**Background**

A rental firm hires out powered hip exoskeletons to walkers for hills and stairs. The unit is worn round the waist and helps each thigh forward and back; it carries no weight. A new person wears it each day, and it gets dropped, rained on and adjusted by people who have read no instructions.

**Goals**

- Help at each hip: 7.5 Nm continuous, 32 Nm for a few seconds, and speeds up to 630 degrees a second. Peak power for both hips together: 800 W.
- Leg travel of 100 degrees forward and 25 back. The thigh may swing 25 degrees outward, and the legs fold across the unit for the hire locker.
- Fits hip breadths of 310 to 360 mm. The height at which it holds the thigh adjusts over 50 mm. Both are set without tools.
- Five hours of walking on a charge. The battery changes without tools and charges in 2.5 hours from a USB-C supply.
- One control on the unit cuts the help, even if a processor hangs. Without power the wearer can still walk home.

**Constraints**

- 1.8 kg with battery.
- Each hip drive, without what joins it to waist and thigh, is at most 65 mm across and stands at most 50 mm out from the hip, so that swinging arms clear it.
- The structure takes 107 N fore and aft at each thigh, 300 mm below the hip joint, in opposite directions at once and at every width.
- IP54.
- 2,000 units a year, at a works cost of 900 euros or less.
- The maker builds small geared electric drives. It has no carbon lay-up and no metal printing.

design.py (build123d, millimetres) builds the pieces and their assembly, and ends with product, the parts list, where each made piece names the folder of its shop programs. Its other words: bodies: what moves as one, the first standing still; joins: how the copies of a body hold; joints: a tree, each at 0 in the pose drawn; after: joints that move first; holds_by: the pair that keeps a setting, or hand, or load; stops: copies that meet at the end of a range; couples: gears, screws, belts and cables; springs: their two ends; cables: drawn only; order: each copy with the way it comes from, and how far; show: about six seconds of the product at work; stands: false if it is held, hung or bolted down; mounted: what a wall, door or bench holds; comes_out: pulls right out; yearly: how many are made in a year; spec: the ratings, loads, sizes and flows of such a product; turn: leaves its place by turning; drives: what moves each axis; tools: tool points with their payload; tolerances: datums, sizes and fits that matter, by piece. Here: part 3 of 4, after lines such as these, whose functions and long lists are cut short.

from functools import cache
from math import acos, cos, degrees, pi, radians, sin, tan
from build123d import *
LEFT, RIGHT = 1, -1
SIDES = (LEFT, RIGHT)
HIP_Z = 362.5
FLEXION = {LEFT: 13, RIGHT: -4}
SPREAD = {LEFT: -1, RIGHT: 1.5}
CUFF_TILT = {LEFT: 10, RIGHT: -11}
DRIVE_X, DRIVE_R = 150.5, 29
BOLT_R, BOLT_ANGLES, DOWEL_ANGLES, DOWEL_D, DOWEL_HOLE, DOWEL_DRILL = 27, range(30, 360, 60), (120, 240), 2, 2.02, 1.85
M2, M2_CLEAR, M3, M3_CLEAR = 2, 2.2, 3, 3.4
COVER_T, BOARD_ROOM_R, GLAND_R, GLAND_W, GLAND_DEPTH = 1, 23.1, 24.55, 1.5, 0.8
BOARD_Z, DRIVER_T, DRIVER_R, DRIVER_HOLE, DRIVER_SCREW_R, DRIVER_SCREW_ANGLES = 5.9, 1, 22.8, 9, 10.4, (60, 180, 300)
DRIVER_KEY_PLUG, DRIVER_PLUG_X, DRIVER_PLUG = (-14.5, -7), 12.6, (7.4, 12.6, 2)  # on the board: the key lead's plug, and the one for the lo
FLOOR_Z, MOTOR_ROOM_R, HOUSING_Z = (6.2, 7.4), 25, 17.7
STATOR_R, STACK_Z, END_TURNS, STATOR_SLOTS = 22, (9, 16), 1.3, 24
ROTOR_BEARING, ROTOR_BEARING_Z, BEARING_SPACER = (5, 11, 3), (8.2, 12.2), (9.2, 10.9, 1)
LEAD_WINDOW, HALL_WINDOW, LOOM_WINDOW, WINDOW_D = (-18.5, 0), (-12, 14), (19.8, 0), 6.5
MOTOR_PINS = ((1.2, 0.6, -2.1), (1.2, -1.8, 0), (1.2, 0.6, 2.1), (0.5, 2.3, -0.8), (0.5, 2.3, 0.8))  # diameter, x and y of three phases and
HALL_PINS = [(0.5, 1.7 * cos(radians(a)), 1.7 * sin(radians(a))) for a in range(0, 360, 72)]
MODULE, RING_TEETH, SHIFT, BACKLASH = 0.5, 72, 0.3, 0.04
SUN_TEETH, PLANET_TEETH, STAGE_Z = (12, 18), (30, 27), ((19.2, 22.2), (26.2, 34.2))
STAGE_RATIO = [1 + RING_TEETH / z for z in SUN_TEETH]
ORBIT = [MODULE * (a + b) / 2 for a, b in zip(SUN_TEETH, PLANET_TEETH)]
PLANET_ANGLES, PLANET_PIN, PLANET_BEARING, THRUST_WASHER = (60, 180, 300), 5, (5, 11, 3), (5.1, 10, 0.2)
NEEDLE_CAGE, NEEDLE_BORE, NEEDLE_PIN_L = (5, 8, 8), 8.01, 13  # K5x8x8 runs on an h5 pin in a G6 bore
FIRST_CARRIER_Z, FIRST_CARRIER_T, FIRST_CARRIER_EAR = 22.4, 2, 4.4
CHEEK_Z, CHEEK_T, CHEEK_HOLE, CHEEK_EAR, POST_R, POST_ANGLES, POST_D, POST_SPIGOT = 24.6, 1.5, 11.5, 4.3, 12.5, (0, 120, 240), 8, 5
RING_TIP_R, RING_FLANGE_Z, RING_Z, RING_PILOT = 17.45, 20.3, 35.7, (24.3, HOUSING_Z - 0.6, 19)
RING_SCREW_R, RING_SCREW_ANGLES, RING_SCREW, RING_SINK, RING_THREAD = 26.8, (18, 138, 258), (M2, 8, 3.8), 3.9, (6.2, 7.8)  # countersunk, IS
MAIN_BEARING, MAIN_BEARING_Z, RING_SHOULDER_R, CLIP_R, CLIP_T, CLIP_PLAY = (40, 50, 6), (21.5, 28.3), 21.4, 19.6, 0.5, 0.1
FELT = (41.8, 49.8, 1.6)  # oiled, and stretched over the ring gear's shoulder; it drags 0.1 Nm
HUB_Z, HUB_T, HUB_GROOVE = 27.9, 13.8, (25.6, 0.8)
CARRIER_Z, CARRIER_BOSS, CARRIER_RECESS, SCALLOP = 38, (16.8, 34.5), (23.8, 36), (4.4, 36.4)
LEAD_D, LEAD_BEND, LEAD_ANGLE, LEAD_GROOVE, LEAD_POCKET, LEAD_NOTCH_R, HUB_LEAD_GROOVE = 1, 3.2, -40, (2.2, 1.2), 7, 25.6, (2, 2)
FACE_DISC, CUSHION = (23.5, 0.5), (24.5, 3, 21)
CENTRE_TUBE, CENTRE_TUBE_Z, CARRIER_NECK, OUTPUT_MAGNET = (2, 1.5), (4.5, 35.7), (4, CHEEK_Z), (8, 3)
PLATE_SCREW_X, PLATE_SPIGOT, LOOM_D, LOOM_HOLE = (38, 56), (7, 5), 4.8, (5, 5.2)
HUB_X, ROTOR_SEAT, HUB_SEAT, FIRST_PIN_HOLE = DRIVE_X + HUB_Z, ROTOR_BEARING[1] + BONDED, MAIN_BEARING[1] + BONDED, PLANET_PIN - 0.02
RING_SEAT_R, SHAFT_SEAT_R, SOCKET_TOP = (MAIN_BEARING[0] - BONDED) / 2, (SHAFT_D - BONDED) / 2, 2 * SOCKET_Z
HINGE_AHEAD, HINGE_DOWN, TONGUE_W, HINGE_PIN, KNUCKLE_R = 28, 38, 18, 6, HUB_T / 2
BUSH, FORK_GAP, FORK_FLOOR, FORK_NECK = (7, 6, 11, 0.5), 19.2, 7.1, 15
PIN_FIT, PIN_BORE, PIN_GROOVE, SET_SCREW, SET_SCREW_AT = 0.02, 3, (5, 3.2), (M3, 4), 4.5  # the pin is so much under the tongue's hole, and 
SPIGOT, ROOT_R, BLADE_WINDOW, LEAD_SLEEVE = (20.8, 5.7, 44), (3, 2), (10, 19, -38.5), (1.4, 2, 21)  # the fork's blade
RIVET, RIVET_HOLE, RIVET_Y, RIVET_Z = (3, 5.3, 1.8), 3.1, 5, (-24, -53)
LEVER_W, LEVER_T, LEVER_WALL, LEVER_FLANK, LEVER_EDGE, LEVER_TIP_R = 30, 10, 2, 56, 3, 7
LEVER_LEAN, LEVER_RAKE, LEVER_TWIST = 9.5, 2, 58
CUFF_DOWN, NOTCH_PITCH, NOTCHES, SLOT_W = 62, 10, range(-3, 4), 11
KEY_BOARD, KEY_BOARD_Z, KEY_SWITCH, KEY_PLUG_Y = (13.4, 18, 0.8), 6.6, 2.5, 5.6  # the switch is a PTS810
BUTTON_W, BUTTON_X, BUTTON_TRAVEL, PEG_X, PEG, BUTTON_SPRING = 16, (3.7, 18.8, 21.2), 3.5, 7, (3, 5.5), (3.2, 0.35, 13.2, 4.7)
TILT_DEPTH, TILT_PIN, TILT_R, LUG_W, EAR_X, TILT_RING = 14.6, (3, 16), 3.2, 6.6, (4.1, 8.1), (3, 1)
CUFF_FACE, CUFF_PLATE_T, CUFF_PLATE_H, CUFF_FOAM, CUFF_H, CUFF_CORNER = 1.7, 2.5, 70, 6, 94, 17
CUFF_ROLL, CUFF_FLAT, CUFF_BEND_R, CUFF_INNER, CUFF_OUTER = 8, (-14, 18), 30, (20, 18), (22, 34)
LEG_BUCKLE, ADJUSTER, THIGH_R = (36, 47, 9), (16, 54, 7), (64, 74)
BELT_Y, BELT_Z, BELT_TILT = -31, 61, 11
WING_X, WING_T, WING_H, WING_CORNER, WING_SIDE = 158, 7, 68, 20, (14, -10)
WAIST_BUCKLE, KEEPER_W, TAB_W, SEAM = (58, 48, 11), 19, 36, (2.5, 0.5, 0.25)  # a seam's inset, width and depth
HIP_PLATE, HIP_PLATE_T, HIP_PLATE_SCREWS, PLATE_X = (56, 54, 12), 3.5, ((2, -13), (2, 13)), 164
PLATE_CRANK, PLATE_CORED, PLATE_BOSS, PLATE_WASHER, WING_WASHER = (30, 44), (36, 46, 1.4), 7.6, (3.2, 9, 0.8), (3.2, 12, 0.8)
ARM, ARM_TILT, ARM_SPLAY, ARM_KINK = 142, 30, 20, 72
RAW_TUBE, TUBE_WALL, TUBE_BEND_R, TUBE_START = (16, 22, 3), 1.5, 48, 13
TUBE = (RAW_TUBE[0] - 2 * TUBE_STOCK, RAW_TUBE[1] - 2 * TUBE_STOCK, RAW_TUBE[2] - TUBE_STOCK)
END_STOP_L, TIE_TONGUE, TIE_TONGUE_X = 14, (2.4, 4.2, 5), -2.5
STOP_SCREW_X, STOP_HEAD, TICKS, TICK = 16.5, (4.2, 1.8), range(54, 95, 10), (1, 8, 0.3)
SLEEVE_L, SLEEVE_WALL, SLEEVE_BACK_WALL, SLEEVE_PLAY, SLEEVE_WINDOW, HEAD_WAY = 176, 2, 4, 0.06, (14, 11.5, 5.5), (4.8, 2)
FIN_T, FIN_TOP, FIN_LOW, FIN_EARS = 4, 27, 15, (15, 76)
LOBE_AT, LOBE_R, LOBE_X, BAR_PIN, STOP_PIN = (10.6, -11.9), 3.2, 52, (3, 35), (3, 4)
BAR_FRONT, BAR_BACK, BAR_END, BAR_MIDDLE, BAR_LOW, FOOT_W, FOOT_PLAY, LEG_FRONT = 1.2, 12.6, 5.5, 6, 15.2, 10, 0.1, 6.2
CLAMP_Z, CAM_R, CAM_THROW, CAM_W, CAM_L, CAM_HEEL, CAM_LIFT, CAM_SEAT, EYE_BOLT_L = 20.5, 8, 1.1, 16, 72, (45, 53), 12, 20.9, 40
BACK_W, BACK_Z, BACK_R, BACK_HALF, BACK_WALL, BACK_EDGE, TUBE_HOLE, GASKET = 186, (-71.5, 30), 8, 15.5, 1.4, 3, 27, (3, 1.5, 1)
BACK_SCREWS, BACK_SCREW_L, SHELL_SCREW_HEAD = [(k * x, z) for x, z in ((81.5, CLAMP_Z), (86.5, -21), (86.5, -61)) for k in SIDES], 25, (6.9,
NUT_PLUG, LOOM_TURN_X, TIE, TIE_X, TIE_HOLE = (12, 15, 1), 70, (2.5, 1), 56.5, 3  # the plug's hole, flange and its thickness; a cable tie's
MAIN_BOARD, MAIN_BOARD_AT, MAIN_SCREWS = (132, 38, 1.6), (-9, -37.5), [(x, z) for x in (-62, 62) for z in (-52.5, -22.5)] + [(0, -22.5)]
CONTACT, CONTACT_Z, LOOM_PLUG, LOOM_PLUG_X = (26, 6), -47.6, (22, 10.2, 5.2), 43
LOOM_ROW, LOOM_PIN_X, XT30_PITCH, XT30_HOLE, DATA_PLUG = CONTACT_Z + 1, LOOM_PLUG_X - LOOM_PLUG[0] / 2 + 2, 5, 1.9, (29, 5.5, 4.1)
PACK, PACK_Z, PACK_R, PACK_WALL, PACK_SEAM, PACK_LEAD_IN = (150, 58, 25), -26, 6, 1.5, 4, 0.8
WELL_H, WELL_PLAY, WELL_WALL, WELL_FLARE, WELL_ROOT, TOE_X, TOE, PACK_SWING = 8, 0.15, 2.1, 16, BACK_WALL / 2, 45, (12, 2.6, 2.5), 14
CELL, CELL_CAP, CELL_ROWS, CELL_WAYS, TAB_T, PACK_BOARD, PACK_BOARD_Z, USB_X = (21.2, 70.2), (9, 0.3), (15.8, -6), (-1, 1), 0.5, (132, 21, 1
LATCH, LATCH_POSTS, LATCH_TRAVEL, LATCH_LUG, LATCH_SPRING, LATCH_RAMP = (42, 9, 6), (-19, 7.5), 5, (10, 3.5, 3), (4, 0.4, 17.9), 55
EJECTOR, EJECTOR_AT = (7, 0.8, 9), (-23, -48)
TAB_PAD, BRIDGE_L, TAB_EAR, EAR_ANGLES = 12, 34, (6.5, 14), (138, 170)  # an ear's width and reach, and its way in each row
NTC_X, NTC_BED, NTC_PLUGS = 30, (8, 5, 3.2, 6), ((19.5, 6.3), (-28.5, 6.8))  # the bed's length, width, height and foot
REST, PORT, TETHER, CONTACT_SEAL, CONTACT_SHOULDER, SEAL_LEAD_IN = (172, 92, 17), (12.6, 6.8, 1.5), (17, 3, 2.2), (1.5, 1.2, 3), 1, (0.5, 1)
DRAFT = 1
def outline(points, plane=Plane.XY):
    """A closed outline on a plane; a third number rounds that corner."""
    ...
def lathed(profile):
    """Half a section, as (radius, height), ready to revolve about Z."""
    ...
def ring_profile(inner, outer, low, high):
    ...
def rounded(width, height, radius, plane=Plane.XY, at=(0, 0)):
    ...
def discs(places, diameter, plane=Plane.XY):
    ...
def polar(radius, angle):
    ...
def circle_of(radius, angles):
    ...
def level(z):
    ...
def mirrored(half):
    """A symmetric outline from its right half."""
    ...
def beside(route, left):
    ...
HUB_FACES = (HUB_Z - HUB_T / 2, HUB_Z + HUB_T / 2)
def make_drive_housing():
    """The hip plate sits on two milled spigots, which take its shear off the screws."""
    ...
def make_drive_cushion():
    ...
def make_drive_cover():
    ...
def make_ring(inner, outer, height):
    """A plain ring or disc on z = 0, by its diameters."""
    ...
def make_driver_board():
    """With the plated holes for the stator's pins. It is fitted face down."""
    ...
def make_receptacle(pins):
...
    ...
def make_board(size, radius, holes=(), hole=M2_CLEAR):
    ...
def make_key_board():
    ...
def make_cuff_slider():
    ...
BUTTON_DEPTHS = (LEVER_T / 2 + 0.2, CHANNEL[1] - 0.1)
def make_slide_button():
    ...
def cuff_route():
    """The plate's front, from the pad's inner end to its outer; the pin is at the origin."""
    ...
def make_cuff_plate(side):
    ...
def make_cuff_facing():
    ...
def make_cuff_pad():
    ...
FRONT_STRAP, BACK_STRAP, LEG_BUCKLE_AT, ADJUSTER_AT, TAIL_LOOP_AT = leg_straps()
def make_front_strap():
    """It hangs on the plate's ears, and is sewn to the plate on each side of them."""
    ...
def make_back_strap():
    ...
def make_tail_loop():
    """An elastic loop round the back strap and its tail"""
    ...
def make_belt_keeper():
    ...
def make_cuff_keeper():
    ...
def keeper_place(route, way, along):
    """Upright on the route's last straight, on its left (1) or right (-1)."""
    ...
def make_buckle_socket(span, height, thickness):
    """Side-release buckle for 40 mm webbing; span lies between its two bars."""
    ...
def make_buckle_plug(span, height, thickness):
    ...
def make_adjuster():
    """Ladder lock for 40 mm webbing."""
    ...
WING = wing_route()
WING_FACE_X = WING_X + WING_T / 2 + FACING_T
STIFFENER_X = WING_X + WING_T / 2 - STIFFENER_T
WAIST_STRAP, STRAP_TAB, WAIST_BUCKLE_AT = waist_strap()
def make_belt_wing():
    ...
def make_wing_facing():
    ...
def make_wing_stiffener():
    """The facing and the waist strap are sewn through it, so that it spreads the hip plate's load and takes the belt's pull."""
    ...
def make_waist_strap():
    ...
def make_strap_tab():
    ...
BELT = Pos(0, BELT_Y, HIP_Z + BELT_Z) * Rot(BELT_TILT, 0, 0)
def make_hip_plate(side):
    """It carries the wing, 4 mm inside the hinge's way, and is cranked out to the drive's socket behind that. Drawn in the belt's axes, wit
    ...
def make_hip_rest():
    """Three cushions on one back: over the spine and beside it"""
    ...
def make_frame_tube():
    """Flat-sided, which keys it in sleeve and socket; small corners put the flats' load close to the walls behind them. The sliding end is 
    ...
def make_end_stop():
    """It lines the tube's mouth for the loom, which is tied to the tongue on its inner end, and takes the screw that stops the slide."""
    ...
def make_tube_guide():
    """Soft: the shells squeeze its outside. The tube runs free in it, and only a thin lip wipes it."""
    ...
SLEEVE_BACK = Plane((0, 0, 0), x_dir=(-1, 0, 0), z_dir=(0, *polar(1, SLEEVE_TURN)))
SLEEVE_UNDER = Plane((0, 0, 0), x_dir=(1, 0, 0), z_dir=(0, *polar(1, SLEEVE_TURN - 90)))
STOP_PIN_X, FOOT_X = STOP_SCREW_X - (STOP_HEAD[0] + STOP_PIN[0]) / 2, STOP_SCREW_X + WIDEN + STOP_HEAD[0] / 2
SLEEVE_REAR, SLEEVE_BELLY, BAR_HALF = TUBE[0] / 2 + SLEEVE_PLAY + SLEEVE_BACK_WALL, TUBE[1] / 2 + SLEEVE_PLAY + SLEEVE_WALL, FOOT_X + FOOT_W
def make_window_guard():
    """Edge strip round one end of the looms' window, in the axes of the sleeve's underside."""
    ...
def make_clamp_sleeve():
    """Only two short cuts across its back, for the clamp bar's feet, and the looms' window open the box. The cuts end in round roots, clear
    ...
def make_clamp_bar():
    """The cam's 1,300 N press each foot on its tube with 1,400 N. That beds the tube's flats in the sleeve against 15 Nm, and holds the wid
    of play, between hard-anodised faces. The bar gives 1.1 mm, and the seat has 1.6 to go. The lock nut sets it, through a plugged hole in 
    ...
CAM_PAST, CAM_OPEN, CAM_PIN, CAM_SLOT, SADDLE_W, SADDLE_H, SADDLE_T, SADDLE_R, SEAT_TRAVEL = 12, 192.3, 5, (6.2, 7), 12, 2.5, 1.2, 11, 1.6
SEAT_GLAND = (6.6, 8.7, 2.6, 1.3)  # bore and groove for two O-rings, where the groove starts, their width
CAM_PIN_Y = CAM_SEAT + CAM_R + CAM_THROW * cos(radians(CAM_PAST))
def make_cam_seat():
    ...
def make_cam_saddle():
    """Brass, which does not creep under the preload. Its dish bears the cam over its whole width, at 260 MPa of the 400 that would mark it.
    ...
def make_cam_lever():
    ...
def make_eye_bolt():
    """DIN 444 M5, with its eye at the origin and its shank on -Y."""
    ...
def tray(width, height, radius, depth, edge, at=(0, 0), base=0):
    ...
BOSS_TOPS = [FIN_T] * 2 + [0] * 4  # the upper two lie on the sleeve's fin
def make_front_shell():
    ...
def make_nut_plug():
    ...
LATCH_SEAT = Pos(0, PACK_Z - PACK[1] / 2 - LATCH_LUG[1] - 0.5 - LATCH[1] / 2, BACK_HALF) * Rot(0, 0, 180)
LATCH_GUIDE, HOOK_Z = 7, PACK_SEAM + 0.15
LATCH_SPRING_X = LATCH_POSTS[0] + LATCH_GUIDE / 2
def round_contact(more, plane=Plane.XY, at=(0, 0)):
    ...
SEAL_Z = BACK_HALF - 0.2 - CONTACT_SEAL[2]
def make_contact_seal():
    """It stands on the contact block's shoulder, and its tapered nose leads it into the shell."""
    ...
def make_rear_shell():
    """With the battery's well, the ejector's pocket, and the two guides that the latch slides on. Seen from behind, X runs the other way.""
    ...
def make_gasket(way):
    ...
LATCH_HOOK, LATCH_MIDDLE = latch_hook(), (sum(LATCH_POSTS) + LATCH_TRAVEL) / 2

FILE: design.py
def make_battery_latch():
    """A screw on each side of its hook holds it down. The battery pushes the hook aside going in."""
    length, width, height = LATCH
    with BuildPart() as latch:
        add(tray(length, width, 2.5, height, 1, (LATCH_MIDDLE, 0)))
        extrude(rounded(length - 3, width - 3, 1, at=(LATCH_MIDDLE, 0)), height - 1.6, taper=DRAFT, mode=Mode.SUBTRACT)
        extrude(rounded(1.2, width - 2.6, 0.3, level(height - 1.5), (LATCH_SPRING_X + LATCH_SPRING[2] + 0.6, 0)), 1.7 - height, taper=0.5)  # the spring's seat
        with BuildSketch(level(height)):
            with Locations(*[(x + LATCH_TRAVEL / 2, 0) for x in LATCH_POSTS]):
                SlotCenterToCenter(LATCH_TRAVEL, 4.7)
        extrude(amount=-2, mode=Mode.SUBTRACT)
        for k in range(4):
            extrude(rounded(1.4, width - 4, 0.5, level(height), (3 * k - 7.5, 0.5)), 1.2, taper=5)
        with BuildPart(mode=Mode.PRIVATE) as hook:
            extrude(outline(LATCH_HOOK, Plane.XZ.offset(width / 2 - 1.4)), LATCH_LUG[1] + 1.4)
            extrude(rounded(30, LATCH_LUG[1] + 1.4, 0.5, level(HOOK_Z), (0, 0.7 - (width + LATCH_LUG[1]) / 2)), 12, taper=DRAFT, mode=Mode.INTERSECT)
        add(hook.part)
    return latch.part


# ---- Battery, about the middle of the face that lies in the well
CELL_Z, CELL_X = PACK_WALL + 0.4 + CELL[0] / 2, CELL[1] / 2 + TAB_T

PACK_CONTACT_Y, PORT_AT = CONTACT_Z - PACK_Z, (USB_X, PACK_BOARD_Z + PACK_BOARD[2] + 1.65)
ANCHOR_AT = (-TETHER[0], 1)


def make_battery_base():
    """Two toes on its upper edge go into the well's wall; it then swings in, onto the contacts and under the latch."""
    length, height, _ = PACK
    with BuildPart() as base:
        extrude(rounded(length, height, PACK_R, level(PACK_SEAM)), -PACK_SEAM, taper=DRAFT)
        chamfer(base.faces().sort_by(Axis.Z)[0].edges(), PACK_LEAD_IN)
        lip = PACK_WALL + 0.1
        extrude(rounded(length - 2 * lip, height - 2 * lip, PACK_R - lip, level(PACK_SEAM)), 1.2, taper=DRAFT)
        lip += 0.8
        extrude(rounded(length - 2 * lip, height - 2 * lip, PACK_R - lip, level(PACK_SEAM + 1.2)), PACK_WALL - PACK_SEAM - 1.2, taper=DRAFT, mode=Mode.SUBTRACT)
        for x, way, (width, reach, thickness) in ((0, -1, LATCH_LUG), (TOE_X, 1, TOE), (-TOE_X, 1, TOE)):
            extrude(rounded(width, reach + 1, 0.5, level(PACK_SEAM), (x, way * (height + reach - 1) / 2)), -thickness, taper=DRAFT)
        with BuildPart() as cradles:
            for x in (-60, -12, 12, 60):
                extrude(rounded(1.3, 2 * CELL[0] - 1, 0.4, level(PACK_WALL), (x, sum(CELL_ROWS) / 2)), 5, taper=DRAFT)
            extrude(discs([(y, CELL_Z) for y in CELL_ROWS], CELL[0] + 0.1, Plane.YZ), length / 2, both=True, mode=Mode.SUBTRACT)
        for x in SIDES:
            extrude(rounded(2, 3, 0.4, level(PACK_WALL), (x * (PACK_BOARD[0] / 2 - 1.5), PACK_BOARD_Z + PACK_BOARD[2] + 1.55)), 2.4)
            extrude(rounded(2, 2, 0.4, level(PACK_WALL), (x * (PACK_BOARD[0] / 2 - 1.5), PACK_BOARD_Z - 1.05)), 2.4)
        extrude(rounded(CONTACT[0] + 0.3, CONTACT[1] + 0.3, 1, at=(0, PACK_CONTACT_Y)), PACK_WALL, mode=Mode.SUBTRACT)
    return base.part


def pack_body(less=0):
    return tray(PACK[0] - 2 * less, PACK[1] - 2 * less, PACK_R - less, PACK[2] - PACK_SEAM - less, 3.5 - less, base=PACK_SEAM)


def make_battery_cover():
    with BuildPart() as cover:
        add(pack_body())
        add(pack_body(PACK_WALL), mode=Mode.SUBTRACT)
        extrude(rounded(*PORT, level(PACK[2]), PORT_AT), -PACK_WALL - 1, mode=Mode.SUBTRACT)  # takes a USB-C plug's body, 12.35 x 6.5
        extrude(Pos(*PORT_AT, PACK[2]) * discs([ANCHOR_AT], TETHER[2]), -PACK_WALL - 1, mode=Mode.SUBTRACT)
    return cover.part


def make_port_bung():
    """Two soft barbs keep it in; it is peeled out by its flap for charging, and then hangs by a strap from its anchor."""
    with BuildPart() as bung:
        extrude(rounded(PORT[0] + 0.5, PORT[1] + 0.5, PORT[2] + 0.25), -1.6)
        for way in SIDES:
            extrude(rounded(2.2, 3.6, 0.5, level(-PACK_WALL - 0.05), (way * (PORT[0] / 2 - 0.4), 0)), -0.8, taper=25)
        extrude(rounded(PORT[0] + 6, PORT[1] + 2.4, 2.5, at=(1.8, 0)), 1, taper=5)
        extrude(rounded(TETHER[0] - 4, TETHER[1], 1.4, at=(-TETHER[0] / 2 - 4, ANCHOR_AT[1])), 0.8, taper=5)
        extrude(discs([ANCHOR_AT], TETHER[2] + 0.1), -PACK_WALL - 0.05)
        extrude(discs([ANCHOR_AT], TETHER[2] + 1, level(-PACK_WALL - 0.05)), -1.2, taper=30)
    return bung.part


def make_cell():
    """Its plus cap is on top."""
    with BuildPart() as cell:
        extrude(discs([(0, 0)], CELL[0]), CELL[1] - CELL_CAP[1])
        extrude(discs([(0, 0)], CELL_CAP[0]), CELL[1])
    return cell.part


def tab_outline():
    width, reach = TAB_EAR
    with BuildSketch() as sketch:
        Circle(TAB_PAD / 2)
        with Locations((reach / 2, 0)):
            SlotOverall(reach, width)
        fillet([v for v in sketch.vertices() if abs(Vector(v).length - TAB_PAD / 2) < 1e-4 and v.X > 0 and abs(v.Y) > 1], 1)
    return sketch.sketch


def make_cell_tab():
    """Copper, welded by laser to a cell while that is still loose. Where two cells stand end to end, their tabs' ears lie on each other outside the rims, and are welded there."""
    with BuildPart() as tab:
        extrude(tab_outline(), TAB_T)
    return tab.part


def bridge_outline():
    return rounded(BRIDGE_L, TAB_PAD, 2)


def make_cell_bridge():
    with BuildPart() as bridge:
        extrude(bridge_outline(), TAB_T)
    return bridge.part


def make_cell_thermistor():
    """A bead in its bed of heat-conducting adhesive, in the gusset between the two rows."""
    length, width, height, foot = NTC_BED
    with BuildPart() as bead:
        extrude(rounded(length, width, 0.5, level(foot), (0, sum(CELL_ROWS) / 2)), height)
        extrude(discs([(y, CELL_Z) for y in CELL_ROWS], CELL[0] + 0.06, Plane.YZ), length, both=True, mode=Mode.SUBTRACT)
    return bead.part


def make_block(length, width, height, radius=0.8):
    """A connector's body."""
    with BuildPart() as block:
        extrude(rounded(length, width, radius), height)
    return block.part


PACK_CONTACT_L, CONTACT_PITCH = 9, 4.5
PACK_PADS = ((61.5, -6), (61.5, 5), (-62, 0), (0, -8.3), (0, -5.6))


def make_contact_block():
    """With a shoulder for its seal."""
    with BuildPart() as block:
        top = BACK_HALF - MAIN_BOARD_AT[0] - MAIN_BOARD[2]
        extrude(round_contact(CONTACT_SHOULDER), top - BACK_HALF + SEAL_Z)
        extrude(round_contact(0), top)
        with Locations((0, 0, top)):
            with GridLocations(CONTACT_PITCH, 1, 5, 1):
                Box(0.8, 4, 6, align=(Align.CENTER, Align.CENTER, Align.MIN))
    return block.part


def make_contact_socket():
    with BuildPart() as socket:
        extrude(rounded(*CONTACT, 1), PACK_CONTACT_L)
        with GridLocations(CONTACT_PITCH, 1, 5, 1):
            Box(0.9, 4.8, 6.5, align=(Align.CENTER, Align.CENTER, Align.MIN), mode=Mode.SUBTRACT)
    return socket.part


MAIN_HOLES = [(-x, z - MAIN_BOARD_AT[1]) for x, z in MAIN_SCREWS]


def main_board_blank():
    """With two holes behind each loom's plug, for its tie."""
    with BuildPart() as board:
        add(make_board(MAIN_BOARD, 3, MAIN_HOLES, 2.4))
        extrude(discs([(way * TIE_X, LOOM_ROW - MAIN_BOARD_AT[1] + k * (LOOM_D + TIE[1]) / 2) for way in SIDES for k in SIDES], TIE_HOLE), MAIN_BOARD[2], mode=Mode.SUBTRACT)
    return board.part


def make_main_board():
    """With the plated holes of the two XT30 sockets."""
    pins = [(way * LOOM_PIN_X, LOOM_ROW - MAIN_BOARD_AT[1] + k * XT30_PITCH / 2) for way in SIDES for k in SIDES]
    with BuildPart() as board:
        add(main_board_blank())
        extrude(discs(pins, XT30_HOLE), MAIN_BOARD[2], mode=Mode.SUBTRACT)
    return board.part


def make_battery_board():
    return make_board(PACK_BOARD, 1)


# ---- Standard parts
def make_screw(d, length, head, height):
    with BuildPart() as screw:
        revolve(lathed([(0, -length), (d * 0.37, -length), (d / 2, d * 0.13 - length), (d / 2, 0), (head / 2, 0), (head / 2, height * 0.4), (head * 0.3, height), (0, height)]), Axis.Z)
        with Locations((0, 0, height)):
            Box(head * 0.5, d * 0.2, height, mode=Mode.SUBTRACT)
            Box(d * 0.2, head * 0.5, height, mode=Mode.SUBTRACT)
    return screw.part


def make_sunk_screw(d, length, head):
    with BuildPart() as screw:
        revolve(lathed([(0, -length), (d * 0.37, -length), (d / 2, d * 0.13 - length), (d / 2, (d - head) / 2), (head / 2, 0), (0, 0)]), Axis.Z)
        Box(head * 0.5, d * 0.2, d * 0.8, mode=Mode.SUBTRACT)
        Box(d * 0.2, head * 0.5, d * 0.8, mode=Mode.SUBTRACT)
    return screw.part


def make_set_screw(d, length):
    with BuildPart() as screw:
        revolve(lathed([(0, -length), (d * 0.38, -length), (d / 2, d * 0.12 - length), (d / 2, 0), (0, 0)]), Axis.Z)
        with BuildSketch():
            RegularPolygon(d / 4, 6, major_radius=False)
        extrude(amount=-0.4 * d, mode=Mode.SUBTRACT)
    return screw.part


def make_rivet(d, head, height, grip):
    """As set."""
    with BuildPart() as rivet:
        with BuildSketch(Plane.XZ):
            with BuildLine():
                Polyline((head / 2, 0), (d / 2, 0), (d / 2, -grip), (head / 2, -grip))
                TangentArc((0, -grip - height), (head / 2, -grip), tangent=(1, 0))
                Line((0, -grip - height), (0, height))
                TangentArc((0, height), (head / 2, 0), tangent=(1, 0))
            make_face()
        revolve(axis=Axis.Z)
    return rivet.part


def make_cable_tie(reach):
    """Drawn tight round a loom that lies along Z, and round what lies under it, as far as that from the loom's middle."""
    (width, thickness), radius = TIE, LOOM_D / 2
    with BuildPart() as tie:
        extrude(discs([(0, 0)], LOOM_D + 2 * thickness), width / 2, both=True)
        extrude(outline(mirrored([(radius + thickness, -reach - thickness, thickness), (radius + thickness, 0)])), width / 2, both=True)
        extrude(rounded(3, 3.6, 0.5, at=(radius + 1.6, 0)), width / 2, both=True)
        extrude(outline(mirrored([(radius, -reach), (radius, 0)])), width, both=True, mode=Mode.SUBTRACT)
        extrude(discs([(0, 0)], LOOM_D), width, both=True, mode=Mode.SUBTRACT)
    return tie.part


def make_pin(d, length, edge=None):
    with BuildPart() as pin:
        Cylinder(d / 2, length, align=(Align.CENTER, Align.CENTER, Align.MIN))
        chamfer(pin.edges().filter_by(GeomType.CIRCLE), edge or d / 10)
    return pin.part


def make_race(bearing, outer):
    """The inner or outer ring of a ball bearing; the outer has the balls and shields."""
    bore, outside, width = bearing
    part = bore + (outside - bore) * 0.3
    with BuildPart() as race:
        if outer:
            land = outside / 2 - (outside - bore) * 0.15
            revolve(lathed([(part / 2 + 0.03, 0.2), (land, 0.2), (land, 0), (outside / 2, 0), (outside / 2, width), (land, width), (land, width - 0.2), (part / 2 + 0.03, width - 0.2)]), Axis.Z)
        else:
            revolve(lathed(ring_profile(bore / 2, part / 2, 0, width)), Axis.Z)
    return race.part


def make_o_ring(bore, cord):
    with BuildPart() as ring:
        Torus((bore + cord) / 2, cord / 2)
    return ring.part


def make_insert():
    with BuildPart() as insert:
        revolve(lathed(ring_profile(M3 / 2, 2, -4, 0)), Axis.Z)
    return insert.part


def make_lock_nut():
    with BuildPart() as nut:
        with BuildSketch():
            RegularPolygon(4, 6, major_radius=False)
        extrude(amount=4.7)
        extrude(discs([(0, 0)], 7.5), 6.2)
        Cylinder(2.5, 14, mode=Mode.SUBTRACT)
    return nut.part


# ---- Places
NAMED = {LEFT: "left", RIGHT: "right"}
OVER = Rot(180, 0, 0)
BACK = Pos(0, 0, HIP_Z) * Pos(0, *polar(ARM, ARM_TILT)) * Rot(BELT_TILT, 0, 0)
FRONT, REAR = BACK * Plane.XZ.location, BACK * Plane((0, 0, 0), x_dir=(-1, 0, 0), z_dir=(0, 1, 0)).location
CAM = BACK * Plane((0, CAM_PIN_Y, CLAMP_Z), x_dir=(-1, 0, 0), z_dir=(0, 0, -1)).location
MAIN_AT = REAR * Pos(0, MAIN_BOARD_AT[1], MAIN_BOARD_AT[0])
MAIN_TOP = MAIN_BOARD_AT[0] + MAIN_BOARD[2]
PACK_AT, LATCH_PLACE, EJECTOR_PLACE = REAR * Pos(0, PACK_Z, BACK_HALF), REAR * LATCH_SEAT, REAR * Pos(*EJECTOR_AT, BACK_HALF - EJECTOR[2])
CELL_PLACES = [PACK_AT * Pos(s * CELL_X, y, CELL_Z) * Rot(0, 90 * plus, 0) * Pos(0, 0, -CELL[1] / 2) for y, plus in zip(CELL_ROWS, CELL_WAYS) for s in SIDES]
LATCH_SPRING_AT = LATCH_PLACE * Pos(LATCH_SPRING_X, 0, LATCH_SPRING[0] / 2 + 0.1) * Plane.YZ.location
PACK_BOARD_AT = PACK_AT * Pos(0, PACK_BOARD_Z, PACK_WALL + 0.05 + PACK_BOARD[1] / 2) * Rot(-90, 0, 0)
ALONG_X = Plane.YZ.location

DRIVE = {s: Plane((s * DRIVE_X, 0, HIP_Z), x_dir=(0, *polar(1, ARM_TILT)), z_dir=(s, 0, 0)).location for s in SIDES}
TUBE_AT = {s: Plane(BACK.position, x_dir=(s, 0, 0), z_dir=(0, *polar(-s, ARM_TILT + 90))).location for s in SIDES}
WAIST = {LEFT: BELT, RIGHT: BELT * Rot(0, 180, 0)}
PLATE_AT = {s: BELT * Plane((s * PLATE_X, 0, 0), x_dir=(0, s, 0), z_dir=(s, 0, 0)).location for s in SIDES}
THIGH = {s: Pos(s * HUB_X, 0, HIP_Z) * Rot(-FLEXION[s], 0, 0) for s in SIDES}
HUB_AT = {s: THIGH[s] * Plane((0, 0, 0), x_dir=(0, -1, 0), z_dir=(-1, 0, 0)).location for s in SIDES}
HINGE = {s: THIGH[s] * Pos(0, -HINGE_AHEAD, -HINGE_DOWN) for s in SIDES}
FORK = {s: HINGE[s] * Rot(0, -s * SPREAD[s], 0) * Rot(0, 0, 90 - 90 * s) for s in SIDES}
LEVER = {s: HINGE[s] * Rot(0, -s * SPREAD[s], 0) * Rot(0, 0, -s * LEVER_TWIST / 2) for s in SIDES}
SLIDER = {s: LEVER[s] * lever_station(1, s).location * Pos(0, 0, -s * CUFF_DOWN) for s in SIDES}
BUTTONS = {s: [SLIDER[s], SLIDER[s] * Rot(0, 180, 0)] for s in SIDES}
TILT = {s: SLIDER[s] * Pos(0, TILT_DEPTH, 0) * Rot(-s * CUFF_TILT[s], 0, 0) for s in SIDES}
CUFF = {s: TILT[s] * Rot(0, -s * CUFF_ROLL, 0) for s in SIDES}
POD = LEVER[RIGHT] * pod_seat().location
SET_SCREWS = [HINGE[s] * Pos(-s * (PIN_GROOVE[0] / 2 + SET_SCREW[1]), -SET_SCREW_AT, 0) * Rot(0, -90 * s, 0) for s in SIDES]
LOOM_LANE, LOOM_LOW = 1.35, MAIN_TOP + LOOM_PLUG[2] / 2  # the loom's middle in the end stop, and over the main board


def carrier_angle(side, stage):
    """How far a stage's carrier stands turned from the housing's socket; stage -1 is the rotor."""
    output = side * (180 - ARM_TILT - LEAD_ANGLE - FLEXION[side])
    return {1: output, 0: output * STAGE_RATIO[1], -1: output * STAGE_RATIO[1] * STAGE_RATIO[0] + 180 / SUN_TEETH[0]}[stage]


def turning(stage, z=0):
    return [DRIVE[s] * Pos(0, 0, z) * Rot(0, 0, carrier_angle(s, stage)) for s in SIDES]


def planets(stage, z):
    """Each turned to mesh with the ring."""
    angles = [(s, carrier_angle(s, stage) + a) for s in SIDES for a in PLANET_ANGLES]
    return [DRIVE[s] * Pos(*polar(ORBIT[stage], a), z) * Rot(0, 0, a * (1 - RING_TEETH / PLANET_TEETH[stage])) for s, a in angles]


def fixed(*heights, at=((0, 0),)):
    return [DRIVE[s] * Pos(*p, z) for s in SIDES for z in heights for p in at]


def each(places, *offsets):
    return [places[s] * offset for s in SIDES for offset in offsets or [Pos()]]


def copies(piece, places):
    return [place * piece for place in places]


if __name__ == "__main__":
    bolts, dowels = circle_of(BOLT_R, BOLT_ANGLES), circle_of(BOLT_R, DOWEL_ANGLES)
    spigots = [(x, 0) for x in PLATE_SCREW_X]
    wing_screws = [Pos(STIFFENER_X - WING_WASHER[2], y, z) * ALONG_X for y, z in HIP_PLATE_SCREWS]
    cell_end = CELL_X + CELL[1] / 2
    assembly = Compound(children=[
        FRONT * make_front_shell(),  # Front shell-1
        REAR * make_rear_shell(),  # Rear shell-1
        REAR * Pos(0, 0, -GASKET[2] / 2) * make_gasket(1),  # Upper gasket-1
        REAR * Pos(0, 0, -GASKET[2] / 2) * make_gasket(-1),  # Lower gasket-1
        *copies(make_insert(), [FRONT * Pos(*at, top) * OVER for at, top in zip(BACK_SCREWS, BOSS_TOPS)]),  # Shell insert
        *copies(make_screw(M3, BACK_SCREW_L, *SHELL_SCREW_HEAD), [REAR * Pos(x, z, BACK_HALF) for x, z in BACK_SCREWS]),  # Shell screw
        *copies(make_o_ring(M3, 1), [REAR * Pos(x, z, BACK_HALF - 0.4) for x, z in BACK_SCREWS]),  # Screw seal
        MAIN_AT * make_main_board(),  # Main board-1
        *copies(make_screw(2.2, 6.5, 4.2, 1.8), [MAIN_AT * Pos(*p, MAIN_BOARD[2]) for p in MAIN_HOLES]),  # Main board screw
        REAR * Pos(0, CONTACT_Z, MAIN_TOP) * make_contact_block(),  # Contact block-1
        REAR * Pos(0, CONTACT_Z, SEAL_Z) * make_contact_seal(),  # Contact seal-1
        *copies(make_block(*LOOM_PLUG), [REAR * Pos(s * LOOM_PLUG_X, LOOM_ROW, MAIN_TOP) for s in SIDES]),  # Loom plug
        *copies(make_cable_tie(LOOM_LOW - MAIN_BOARD_AT[0]), [REAR * Pos(s * TIE_X, LOOM_ROW, LOOM_LOW) * ALONG_X for s in SIDES]),  # Loom tie
        FRONT * Pos(0, CLAMP_Z, BACK_HALF) * make_nut_plug(),  # Nut plug-1
        FRONT * Pos(0, 0, BACK_HALF) * make_hip_rest(),  # Hip rest-1
        BACK * make_clamp_sleeve(),  # Clamp sleeve-1
        *copies(make_window_guard(), [BACK * SLEEVE_UNDER.offset(SLEEVE_BELLY).location * Rot(0, 0, a) for a in (0, 180)]),  # Window guard
        BACK * make_clamp_bar(),  # Clamp bar-1
        *copies(make_pin(*BAR_PIN), [BACK * Pos(s * SLEEVE_L / 2, *LOBE_AT) * Rot(0, -90 * s, 0) for s in SIDES]),  # Bar pin
        *copies(make_pin(*STOP_PIN), [BACK * SLEEVE_BACK.location * Pos(s * STOP_PIN_X, 0, SLEEVE_REAR - STOP_PIN[1]) for s in SIDES]),  # Stop pin
        REAR * Pos(0, CLAMP_Z, BAR_BACK) * make_cam_seat(),  # Cam seat-1
        REAR * Pos(0, CLAMP_Z, CAM_SEAT - SADDLE_T) * make_cam_saddle(),  # Cam saddle-1
        REAR * Pos(0, CLAMP_Z, BAR_BACK + SEAT_GLAND[2] + SEAT_GLAND[3] / 2) * make_o_ring(8.5, 1),  # Seat seal-1
        REAR * Pos(0, CLAMP_Z, BAR_BACK + SEAT_GLAND[3] / 2) * make_o_ring(4.8, 1),  # Bolt seal-1
        CAM * make_eye_bolt(),  # Clamp bolt-1
        FRONT * Pos(0, CLAMP_Z, FIN_T) * make_lock_nut(),  # Clamp nut-1
        CAM * make_cam_lever(),  # Cam lever-1
        CAM * Pos(0, 0, -CAM_W / 2) * make_pin(CAM_PIN, CAM_W),  # Cam pin-1
        *copies(make_tube_guide(), each(TUBE_AT, Pos(SLEEVE_L / 2, 0, 0) * ALONG_X)),  # Tube guide
        LATCH_PLACE * make_battery_latch(),  # Battery latch-1
        LATCH_SPRING_AT * make_ring(LATCH_SPRING[0] - 2 * LATCH_SPRING[1], LATCH_SPRING[0], LATCH_SPRING[2]),  # Latch spring-1
        *copies(make_ring(2.7, 6, 0.5), [LATCH_PLACE * Pos(x, 0, LATCH[2] + 0.2) for x in LATCH_POSTS]),  # Latch washer
        *copies(make_screw(2.2, 6.5, 4.2, 1.8), [LATCH_PLACE * Pos(x, 0, LATCH[2] + 0.7) for x in LATCH_POSTS]),  # Latch screw
        EJECTOR_PLACE * make_ring(EJECTOR[0] - 2 * EJECTOR[1], EJECTOR[0], EJECTOR[2]),  # Ejector spring-1
        PACK_AT * make_battery_base(),  # Battery base-1
        PACK_AT * make_battery_cover(),  # Battery cover-1
        PACK_AT * Pos(*PORT_AT, PACK[2]) * make_port_bung(),  # Port bung-1
        *copies(make_cell(), CELL_PLACES),  # Cell
        *copies(make_ring(CELL_CAP[0] + 1, CELL[0] - 0.2, CELL_CAP[1]), [p * Pos(0, 0, CELL[1] - CELL_CAP[1]) for p in CELL_PLACES]),  # Cell insulator
        *copies(make_cell_tab(), [PACK_AT * Pos(x, y, CELL_Z) * ALONG_X * Rot(0, 0, a) for y, a in zip(CELL_ROWS, EAR_ANGLES) for x in (-TAB_T, 0, cell_end)]),  # Cell tab
        PACK_AT * Pos(-cell_end - TAB_T, sum(CELL_ROWS) / 2, CELL_Z) * ALONG_X * make_cell_bridge(),  # Cell bridge-1
        *copies(make_cell_thermistor(), [PACK_AT * Pos(s * NTC_X, 0) for s in SIDES]),  # Cell thermistor
        PACK_BOARD_AT * make_battery_board(),  # Battery board-1
        PACK_AT * Pos(0, PACK_CONTACT_Y, 0) * make_contact_socket(),  # Contact socket-1
        *copies(make_frame_tube(), each(TUBE_AT)),  # Frame tube
        *copies(make_end_stop(), each(TUBE_AT, Pos(TUBE_START, 0, 0) * ALONG_X)),  # End stop
        *copies(make_cable_tie(LOOM_LANE - TIE_TONGUE_X + TIE_TONGUE[0] / 2), each(TUBE_AT, Pos(TUBE_START + END_STOP_L + TIE[0] / 2, LOOM_LANE, 0) * ALONG_X * Rot(0, 0, -90))),  # Tube tie
        *copies(make_screw(2.2, 6.5, *STOP_HEAD), each(TUBE_AT, Pos(STOP_SCREW_X, -TUBE[0] / 2, 0) * Rot(90, 0, 0))),  # Stop screw
        *copies(make_drive_housing(), fixed(0)),  # Drive housing
        *copies(make_drive_cover(), fixed(0)),  # Drive cover
        *copies(make_o_ring(48, 1), fixed(COVER_T + GLAND_DEPTH / 2)),  # Cover seal
        *copies(make_screw(M2, 20, 4, 1.6), [p * OVER for p in fixed(0, at=bolts)]),  # Drive screw
        *copies(make_drive_cushion(), fixed(-CUSHION[1])),  # Drive cushion
        *copies(make_driver_pad(), fixed(BOARD_Z)),  # Driver pad
        *copies(make_driver_board(), [p * OVER for p in fixed(BOARD_Z)]),  # Driver board
        *copies(make_receptacle(MOTOR_PINS), fixed(BOARD_Z - DRIVER_T, at=[LEAD_WINDOW])),  # Motor socket
        *copies(make_receptacle(HALL_PINS), fixed(BOARD_Z - DRIVER_T, at=[HALL_WINDOW])),  # Hall socket
        *copies(make_block(*DRIVER_PLUG), fixed(BOARD_Z - DRIVER_T - DRIVER_PLUG[2], at=[(DRIVER_PLUG_X, 0)])),  # Driver plug
        *copies(make_screw(M2, 4, 4, 1.6), [p * OVER for p in fixed(BOARD_Z - DRIVER_T, at=circle_of(DRIVER_SCREW_R, DRIVER_SCREW_ANGLES))]),  # Driver screw
        *copies(make_stator(), fixed(0)),  # Stator
        *copies(make_magnet_ring(), turning(-1)),  # Magnet ring
        *copies(make_rotor_hub(), turning(-1)),  # Rotor hub
        *copies(make_rotor_shaft(), turning(-1)),  # Rotor shaft
        *copies(make_race(ROTOR_BEARING, False), fixed(*ROTOR_BEARING_Z)),  # Rotor bearing inner
        *copies(make_race(ROTOR_BEARING, True), fixed(*ROTOR_BEARING_Z)),  # Rotor bearing outer
        *copies(make_ring(*BEARING_SPACER), fixed(ROTOR_BEARING_Z[0] + ROTOR_BEARING[2])),  # Bearing spacer
        *copies(make_ring(CENTRE_TUBE[0] + 0.04, *OUTPUT_MAGNET), fixed(CENTRE_TUBE_Z[0])),  # Output magnet
        *copies(make_ring(*CENTRE_TUBE[::-1], CENTRE_TUBE_Z[1] - CENTRE_TUBE_Z[0]), fixed(CENTRE_TUBE_Z[0])),  # Centre tube
        *copies(make_ring_gear(), fixed(0)),  # Ring gear
        *copies(make_pin(DOWEL_D, 6), fixed(RING_FLANGE_Z - 6, at=dowels)),  # Ring dowel
        *copies(make_sunk_screw(*RING_SCREW), fixed(RING_FLANGE_Z - (RING_SINK - RING_SCREW[2]) / 2, at=circle_of(RING_SCREW_R, RING_SCREW_ANGLES))),  # Ring screw
        *copies(make_first_planet(), planets(0, STAGE_Z[0][0])),  # First planet
        *copies(make_race(PLANET_BEARING, False), planets(0, STAGE_Z[0][0])),  # Planet bearing inner
        *copies(make_race(PLANET_BEARING, True), planets(0, STAGE_Z[0][0])),  # Planet bearing outer
        *copies(make_pin(PLANET_PIN, 5, 0.2), planets(0, FIRST_CARRIER_Z + FIRST_CARRIER_T - 5)),  # First planet pin
        *copies(make_first_carrier(), turning(0, FIRST_CARRIER_Z)),  # First carrier
        *copies(make_second_sun(), turning(0, FIRST_CARRIER_Z)),  # Second sun
        *copies(make_second_planet(), planets(1, STAGE_Z[1][0])),  # Second planet
        *copies(make_ring(*NEEDLE_CAGE), planets(1, STAGE_Z[1][0])),  # Needle cage
        *copies(make_pin(PLANET_PIN, NEEDLE_PIN_L, 0.2), planets(1, CHEEK_Z)),  # Second planet pin

        *copies(make_ring(*THRUST_WASHER), planets(1, CARRIER_BOSS[1] - THRUST_WASHER[2])),  # Thrust washer
        *copies(make_carrier_cheek(), turning(1, CHEEK_Z)),  # Carrier cheek
        *copies(make_race(MAIN_BEARING, False), fixed(*MAIN_BEARING_Z)),  # Output bearing inner
        *copies(make_race(MAIN_BEARING, True), fixed(*MAIN_BEARING_Z)),  # Output bearing outer
        *copies(make_clip(*RING_CLIP), fixed(CLIP_Z)),  # Ring clip
        *copies(make_clip(*HUB_CLIP), fixed(HUB_Z - HUB_GROOVE[1] / 2)),  # Hub clip
        *copies(make_ring(*OUTPUT_SPACER), fixed(MAIN_BEARING_Z[0] + MAIN_BEARING[2])),  # Output spacer
        *copies(make_ring(*FELT), fixed(RING_FLANGE_Z)),  # Output seal
        HUB_AT[LEFT] * make_output_hub(LEFT),  # Left output hub-1
        HUB_AT[RIGHT] * make_output_hub(RIGHT),  # Right output hub-1
        *copies(make_output_carrier(), turning(1)),  # Output carrier
        *copies(make_screw(M2, 6, 4, 1.6), [p * Pos(*b) for p in turning(1, SCALLOP[1]) for b in bolts]),  # Carrier screw
        *copies(make_pin(DOWEL_D, 6), [p * Pos(*b) for p in turning(1, HUB_FACES[1] - 3.6) for b in dowels]),  # Carrier dowel
        *copies(make_ring(0, 2 * FACE_DISC[0], FACE_DISC[1]), fixed(CARRIER_Z)),  # Face disc
        *copies(make_lead_seal(), turning(1)),  # Lead seal
        HUB_AT[RIGHT] * make_lead_cover(),  # Lead cover-1
        FORK[RIGHT] * Pos(0, 0, -FORK_FLOOR - 0.9 - LEAD_SLEEVE[2]) * make_ring(*LEAD_SLEEVE),  # Lead sleeve-1
        *copies(make_hinge_pin(), each(HINGE, Rot(90, 0, 0))),  # Hinge pin
        *copies(make_set_screw(*SET_SCREW), SET_SCREWS),  # Hinge screw
        *copies(make_hinge_fork(), each(FORK)),  # Hinge fork
        *copies(make_hinge_bush(), each(FORK, *[Pos(0, k * FORK_GAP / 2, 0) * Rot(-90 * k, 0, 0) for k in SIDES])),  # Hinge bush
        LEVER[LEFT] * make_lever_face(LEFT),  # Left lever face-1
        LEVER[LEFT] * make_lever_back(LEFT),  # Left lever back-1
        LEVER[RIGHT] * make_lever_face(RIGHT),  # Right lever face-1
        LEVER[RIGHT] * make_lever_back(RIGHT),  # Right lever back-1
        *copies(make_rivet(*RIVET, LEVER_T), each(FORK, *[Pos(LEVER_T / 2, y, z) * ALONG_X for y, z in RIVETS])),  # Lever rivet
        POD * make_control_pod(),  # Control pod-1
        POD * make_key_mat(),  # Key mat-1
        POD * Pos(0, 0, KEY_BOARD_Z) * make_key_board(),  # Key board-1
        *copies(make_cuff_slider(), each(SLIDER)),  # Cuff slider
        *copies(make_slide_button(), [p for s in SIDES for p in BUTTONS[s]]),  # Slide button
        *copies(make_pin(*PEG), [p * Pos(PEG_X, BUTTON_DEPTHS[1] - 0.1, 0) * Rot(90, 0, 0) for s in SIDES for p in BUTTONS[s]]),  # Button peg
        *copies(make_ring(BUTTON_SPRING[0] - 2 * BUTTON_SPRING[1], BUTTON_SPRING[0], BUTTON_SPRING[2]),
                each(SLIDER, *[Pos(-BUTTON_SPRING[2] / 2, sum(BUTTON_DEPTHS) / 2 + 0.3, k * BUTTON_SPRING[3]) * ALONG_X for k in SIDES])),  # Button spring
        *copies(make_pin(*TILT_PIN), each(TILT, Pos(-TILT_PIN[1] / 2, 0, 0) * ALONG_X)),  # Tilt pin
        *copies(make_o_ring(*TILT_RING), each(TILT, *[Pos(k * (LUG_W / 2 + EAR_X[0]) / 2, 0, 0) * ALONG_X for k in SIDES])),  # Friction ring
        CUFF[LEFT] * make_cuff_plate(LEFT),  # Left cuff plate-1
        CUFF[RIGHT] * make_cuff_plate(RIGHT),  # Right cuff plate-1
        *copies(make_cuff_facing(), each(CUFF)),  # Cuff facing
        *copies(make_cuff_pad(), each(CUFF)),  # Cuff pad
        *copies(make_front_strap(), each(CUFF)),  # Front strap
        *copies(make_back_strap(), each(CUFF)),  # Back strap
        *copies(make_tail_loop(), each(CUFF, Pos(*TAIL_LOOP_AT[:2]) * Rot(0, 0, TAIL_LOOP_AT[2]))),  # Tail loop
        *copies(make_cuff_keeper(), each(CUFF, keeper_place(beside(cuff_route(), CUFF_PLATE_T), -1, KEEPER_W / 2 + 2.5))),  # Cuff keeper
        *copies(make_buckle_socket(*LEG_BUCKLE), each(CUFF, LEG_BUCKLE_AT * Rot(0, 0, 180))),  # Leg buckle socket
        *copies(make_buckle_plug(*LEG_BUCKLE), each(CUFF, LEG_BUCKLE_AT * Rot(0, 0, 180))),  # Leg buckle plug
        *copies(make_adjuster(), each(CUFF, ADJUSTER_AT)),  # Strap adjuster
        PLATE_AT[LEFT] * make_hip_plate(LEFT),  # Left hip plate-1
        PLATE_AT[RIGHT] * make_hip_plate(RIGHT),  # Right hip plate-1
        *copies(make_ring(*PLATE_WASHER), fixed(SOCKET_TOP + PLATE_SPIGOT[1], at=spigots)),  # Hip plate washer
        *copies(make_screw(M3, 6, 5.7, 1.65), fixed(SOCKET_TOP + PLATE_SPIGOT[1] + PLATE_WASHER[2], at=spigots)),  # Hip plate screw
        *copies(make_belt_wing(), each(WAIST)),  # Belt wing
        *copies(make_wing_stiffener(), each(WAIST)),  # Wing stiffener
        *copies(make_wing_facing(), each(WAIST)),  # Wing facing
        *copies(make_ring(*WING_WASHER), each(WAIST, *wing_screws)),  # Wing washer
        *copies(make_screw(M3, 5, 5.7, 1.65), each(WAIST, *[p * OVER for p in wing_screws])),  # Wing screw
        *copies(make_insert(), each(WAIST, *[Pos(STIFFENER_X, y, z) * ALONG_X * OVER for y, z in HIP_PLATE_SCREWS])),  # Wing insert
        *copies(make_waist_strap(), each(WAIST)),  # Waist strap
        *copies(make_strap_tab(), each(WAIST)),  # Strap tab
        *copies(make_belt_keeper(), each(WAIST, keeper_place(beside(WING, WING_FACE_X - WING_X), 1, KEEPER_W / 2 + 0.5))),  # Belt keeper
        BELT * WAIST_BUCKLE_AT * Rot(0, 0, 180) * make_buckle_socket(*WAIST_BUCKLE),  # Waist buckle socket-1
        BELT * WAIST_BUCKLE_AT * Rot(0, 0, 180) * make_buckle_plug(*WAIST_BUCKLE),  # Waist buckle plug-1
    ])


# ---- The product
def made(material, finish, **more):
    return {"material": material, "finish": finish, **more}


def bought(name, finish=None, **more):
    return {"bought": name, **({"finish": finish} if finish else {}), **more}


def tapped(d, pitch, places, low, high):
    return [{"male": False, "d": d, "pitch": pitch, "from": [*p, low], "to": [*p, high]} for p in places]


NYLON, ACETAL, GEAR_STEEL, ALUMINIUM, STRONG = "PA6-GF30", "acetal (POM)", "case-hardening steel 16MnCr5", "aluminium 6061-T6", "aluminium 7075-T6"
STAINLESS = "stainless steel 304"
BLACK, CARBON, CLOTH, PADDING, ANODISED = "#1d1d20 plastic", "#27272b plastic", "#202023 fabric", "#2a2a2c foam", "#232326 anodised"
MOTOR = "frameless outer-rotor motor 44 x 7, 14.4 V, 0.035 Nm/A, 0.25 Nm rated, 1.05 Nm peak at 30 A, with three Hall sensors and thermistor, on two pin headers"
PIECES = {
    "Front shell": made(NYLON, BLACK), "Rear shell": made(NYLON, BLACK),
    "Upper gasket": made("foam", PADDING), "Lower gasket": made("foam", PADDING), "Contact seal": made("silicone", "black rubber"), "Port bung": made("silicone", "black rubber"),
    "Shell insert": bought("INSERT M3x4"), "Screw seal": bought("ORING 3x1"),
    "Shell screw": bought("flanged button screw ISO 7380-2 M3x25, black stainless", "blackened steel", material=STAINLESS, threads=[{"male": True, "d": M3, "pitch": 0.5, "from": [0, 0, 0], "to": [0, 0, -BACK_SCREW_L]}]),
    "Main board": made("FR4", "green"), "Main board screw": bought("TAPPING 2.2x6.5"),
    "Contact block": bought("battery blade connector, 5 poles, 60 A peak, board plug with a seal shoulder", BLACK, material="PBT-GF30", grams=6),
    "Loom plug": bought("XT30 keyed plug in its right-angle board socket, 30 A peak", "#d8a818 plastic", material="PA6", grams=2.5),
    **{name: bought("cable tie 2.5 x 100, drawn tight and cut", BLACK, material="PA6") for name in ("Loom tie", "Tube tie")}, "Window guard": bought("edge strip for 2 mm sheet, cut 12 long", BLACK, material="PA6"),
    "Hip rest": made("foam", PADDING), "Nut plug": bought("blind grommet for a 12 mm hole", "black rubber", material="rubber EPDM"),
    "Clamp sleeve": made(ALUMINIUM, ANODISED), "Clamp bar": made(STRONG, ANODISED), "Cam lever": made(ALUMINIUM, ANODISED),
    "Bar pin": bought("ISO2338 3x35"), "Stop pin": bought("ISO2338 3x4"), "Cam saddle": made("brass C360", "brass"),
    "Cam seat": made("stainless steel 303", "stainless steel"), "Seat seal": bought("ORING 8.5x1"), "Bolt seal": bought("ORING 4.8x1"),
    "Clamp bolt": bought("eye bolt DIN 444 M5x40, stainless", "stainless steel", material=STAINLESS, threads=[{"male": True, "d": 5, "pitch": 0.8, "from": [0, 16 - EYE_BOLT_L, 0], "to": [0, -EYE_BOLT_L, 0]}]),
    "Clamp nut": bought("ISO7040 M5"), "Cam pin": bought("ISO2338 5x16"), "Tube guide": made("TPU", "black rubber"),
    "Battery latch": made(ACETAL, "#3a3a3e plastic"), "Latch spring": made(STAINLESS, "stainless steel"), "Ejector spring": made(STAINLESS, "stainless steel"),
    "Latch washer": bought("ISO7089 M2.5", "blackened steel"), "Latch screw": bought("TAPPING 2.2x6.5", "blackened steel"),
    "Battery base": made("PC-ABS V0", CARBON), "Battery cover": made("PC-ABS V0", CARBON),
    "Cell": bought("lithium-ion cell 21700, 3.6 V 5 Ah, 60 A pulse", "#3f7f5f plastic", material="steel", grams=69),
    "Cell insulator": bought("self-adhesive fish-paper ring for a 21700's plus end", "#4f6f62 plastic", material="card"),
    "Cell tab": made("copper", "copper"), "Cell bridge": made("copper", "copper"), "Battery board": made("FR4", "green"),
    "Cell thermistor": bought("NTC bead 10k on a twin lead with a JST SH plug, bedded in thermal adhesive", "#8f9aa6 plastic", material="silicone", grams=0.3),
    "Contact socket": bought("battery blade connector, 5 poles, 60 A peak, pack socket", BLACK, material="PBT-GF30", grams=3),
    "Frame tube": made(ALUMINIUM, ANODISED), "End stop": made(ACETAL, BLACK), "Stop screw": bought("TAPPING 2.2x6.5"),
    "Drive housing": made("aluminium A380", "#232326 paint", threads=tapped(M2, 0.4, circle_of(DRIVER_SCREW_R, DRIVER_SCREW_ANGLES), FLOOR_Z[0], STACK_Z[0])
                          + tapped(M2, 0.4, circle_of(RING_SCREW_R, RING_SCREW_ANGLES), HOUSING_Z - RING_THREAD[0], HOUSING_Z)),
    "Drive cover": made("aluminium 5052-H32", ANODISED), "Cover seal": bought("ORING 48x1"), "Drive screw": bought("ISO7045 M2x20", "blackened steel"),
    "Drive cushion": made("foam", PADDING), "Driver pad": made("silicone", "#8f9aa6 rubber"), "Driver board": made("FR4", "green"), "Driver screw": bought("ISO7045 M2x4"),
    "Motor socket": bought("bottom-entry board socket, three 1.2 mm contacts of 30 A peak and two signal contacts", BLACK, material="PBT-GF30", grams=0.4),
    "Hall socket": bought("bottom-entry board socket, five signal contacts", BLACK, material="PBT-GF30", grams=0.2),
    "Driver plug": bought("Pico-Lock 2.0 keyed latching plug in its board header, 4 poles, for signals", BLACK, material="PA6", grams=0.4),
    "Stator": bought(MOTOR, "copper", material="steel", grams=58), "Magnet ring": bought(MOTOR, "steel", material="steel", grams=19),
    "Rotor hub": made(STRONG, "aluminium"), "Rotor shaft": made(GEAR_STEEL, "steel"),
    **{f"Rotor bearing {ring}": bought("ball bearing 618/5, 5 x 11 x 3", "steel", material="steel", grams=g) for ring, g in (("inner", 0.4), ("outer", 0.8))},
    "Bearing spacer": made("stainless steel 303", "stainless steel"),
    "Output magnet": bought("encoder ring magnet 8 x 2 x 3, diametric", "nickel", material="steel"),
    "Centre tube": made(STAINLESS, "stainless steel"), "Ring gear": made("alloy steel 42CrMo4", "#2a2a2c zinc flake"), "Ring dowel": bought("ISO2338 2x6"),
    "Ring screw": bought("countersunk screw ISO 7046 M2x8", "steel", material="steel", threads=[{"male": True, "d": M2, "pitch": 0.4, "from": [0, 0, -1.2], "to": [0, 0, -RING_SCREW[1]]}]),
    "First planet": made(GEAR_STEEL, "steel"), "Second planet": made(GEAR_STEEL, "steel"), "Second sun": made(GEAR_STEEL, "steel"),
    **{f"Planet bearing {ring}": bought("ball bearing 618/5 C3, 5 x 11 x 3", "steel", material="steel", grams=g) for ring, g in (("inner", 0.4), ("outer", 0.8))},
    # The oversize gauge makes the bearing's inner ring 2 to 12 microns tight, which keeps the planet off the rotor's hub
    "First planet pin": bought("bearing roller 5x5, gauge +2 to +4 microns", "steel", material="bearing steel 100Cr6"), "First carrier": made("alloy steel 42CrMo4", "steel"),
    "Needle cage": bought("needle roller bearing K5x8x8", "brass", material="steel", grams=0.7),
    "Second planet pin": bought("hardened ground bearing roller 5x13, h5", "steel", material="bearing steel 100Cr6"),
    "Thrust washer": bought("hardened shim washer DIN 988 5 x 10 x 0.2", "steel", material="spring steel"), "Carrier cheek": made("alloy steel 42CrMo4", "steel"),
    **{f"Output bearing {ring}": bought("thin-section ball bearing 6708-2RS, 40 x 50 x 6", "steel", material="steel", grams=g) for ring, g in (("inner", 9), ("outer", 14))},
    "Ring clip": made("spring steel", "steel", flexible=True), "Hub clip": made("spring steel", "steel", flexible=True),
    "Output spacer": made("spring steel", "steel"), "Output seal": made("felt", "#38383a fabric"),
    "Left output hub": made(STRONG, ANODISED), "Right output hub": made(STRONG, ANODISED), "Output carrier": made(STRONG, ANODISED),
    "Carrier screw": bought("ISO7045 M2x6", "blackened steel"), "Carrier dowel": bought("ISO2338 2x6", "blackened steel"), "Face disc": made("PC", BLACK),
    **{name: bought("polyurethane sealant, a bead", "black rubber", material="TPU") for name in ("Lead seal", "Lead cover")}, "Lead sleeve": bought("nylon tubing 2 x 1.4", BLACK, material="PA6"),
    "Hinge pin": made("stainless steel 420", "stainless steel"), "Hinge screw": bought("ISO4026 M3x4", "blackened steel"), "Hinge fork": made(STRONG, ANODISED),
    "Hinge bush": bought("flanged plain bearing 6 x 7 x 6, PTFE on stainless steel", "#55555a plastic", material=STAINLESS), "Lever rivet": bought("RIVET 3x10", ANODISED, material="aluminium 5052-H32"),
    **{f"{side} lever back": made(NYLON, CARBON, set=True) for side in ("Left", "Right")},
    **{f"{side} {piece}": made(NYLON, finish) for side in ("Left", "Right") for piece, finish in (("lever face", CARBON), ("hip plate", BLACK), ("cuff plate", CARBON))},
    "Control pod": made(NYLON, BLACK), "Key mat": made("silicone", "#8a8f96 rubber"), "Key board": made("FR4", "green"),
    "Cuff slider": made(NYLON, BLACK), "Slide button": made(ACETAL, "#707076 plastic"),
    **{name: bought(f"pin {d}x{length}, knurled at one end", "stainless steel", material=STAINLESS) for name, (d, length) in (("Button peg", PEG), ("Tilt pin", TILT_PIN))},
    "Button spring": made(STAINLESS, "stainless steel"), "Friction ring": bought("ORING 3x1"),
    "Cuff facing": made("fabric", "#29292c fabric"), "Cuff pad": made("foam", PADDING), "Cuff keeper": made("fabric", "#29292c fabric"),
    "Front strap": made("fabric", CLOTH), "Back strap": made("fabric", CLOTH), "Tail loop": bought("elastic keeper loop for 40 mm webbing", CLOTH, material="fabric"),
    **{f"Leg buckle {part}": bought("short side-release buckle for 40 mm webbing", BLACK, material=ACETAL, grams=g) for part, g in (("socket", 6), ("plug", 4))},
    "Strap adjuster": bought("ladder lock for 40 mm webbing", BLACK, material=ACETAL, grams=5),
    "Hip plate screw": bought("ISO7380 M3x6", "blackened steel"), "Hip plate washer": bought("wide washer ISO 7093 M3, 3.2 x 9 x 0.8", "blackened steel", material=STAINLESS),
    "Belt wing": made("foam", PADDING), "Wing stiffener": made("PP", BLACK), "Wing facing": made("fabric", "#29292c fabric"),
    "Wing washer": bought("mudguard washer M3, 3.2 x 12 x 0.8", "stainless steel", material=STAINLESS), "Wing screw": bought("ISO7380 M3x5"), "Wing insert": bought("INSERT M3x4"),
    "Waist strap": made("fabric", CLOTH), "Strap tab": made("fabric", "#29292c fabric"), "Belt keeper": made("fabric", "#29292c fabric"),
    **{f"Waist buckle {part}": bought(f"{part} of a side-release buckle for 40 mm webbing", BLACK, material=ACETAL, grams=g) for part, g in (("socket", 11), ("plug", 7))},
}
for piece_name, piece in PIECES.items():
    if "bought" not in piece:
        piece["folder"] = piece_name.lower().replace(" ", "_")


def spot(place, *at):
    return [round(v, 3) for v in (place * Pos(*at or (0, 0, 0))).position]


def way(place, *along):
    return [round(v, 5) for v in (place * Pos(*along)).position - place.position]


def lead(body, place, *stations):
    """Points of a cable, each (x, y, z, dx, dy, dz) in that place's axes."""
    return [[body, spot(place, *p[:3]), way(place, *Vector(p[3:]).normalized())] for p in stations]


def put(names, place=None, along=None, travel=30, **more):
    return {"put": names, **({"from": way(place, *along), "travel": travel} if place else {}), **more}


def numbered(name, count):
    return [f"{name}-{k + 1}" for k in range(count)]
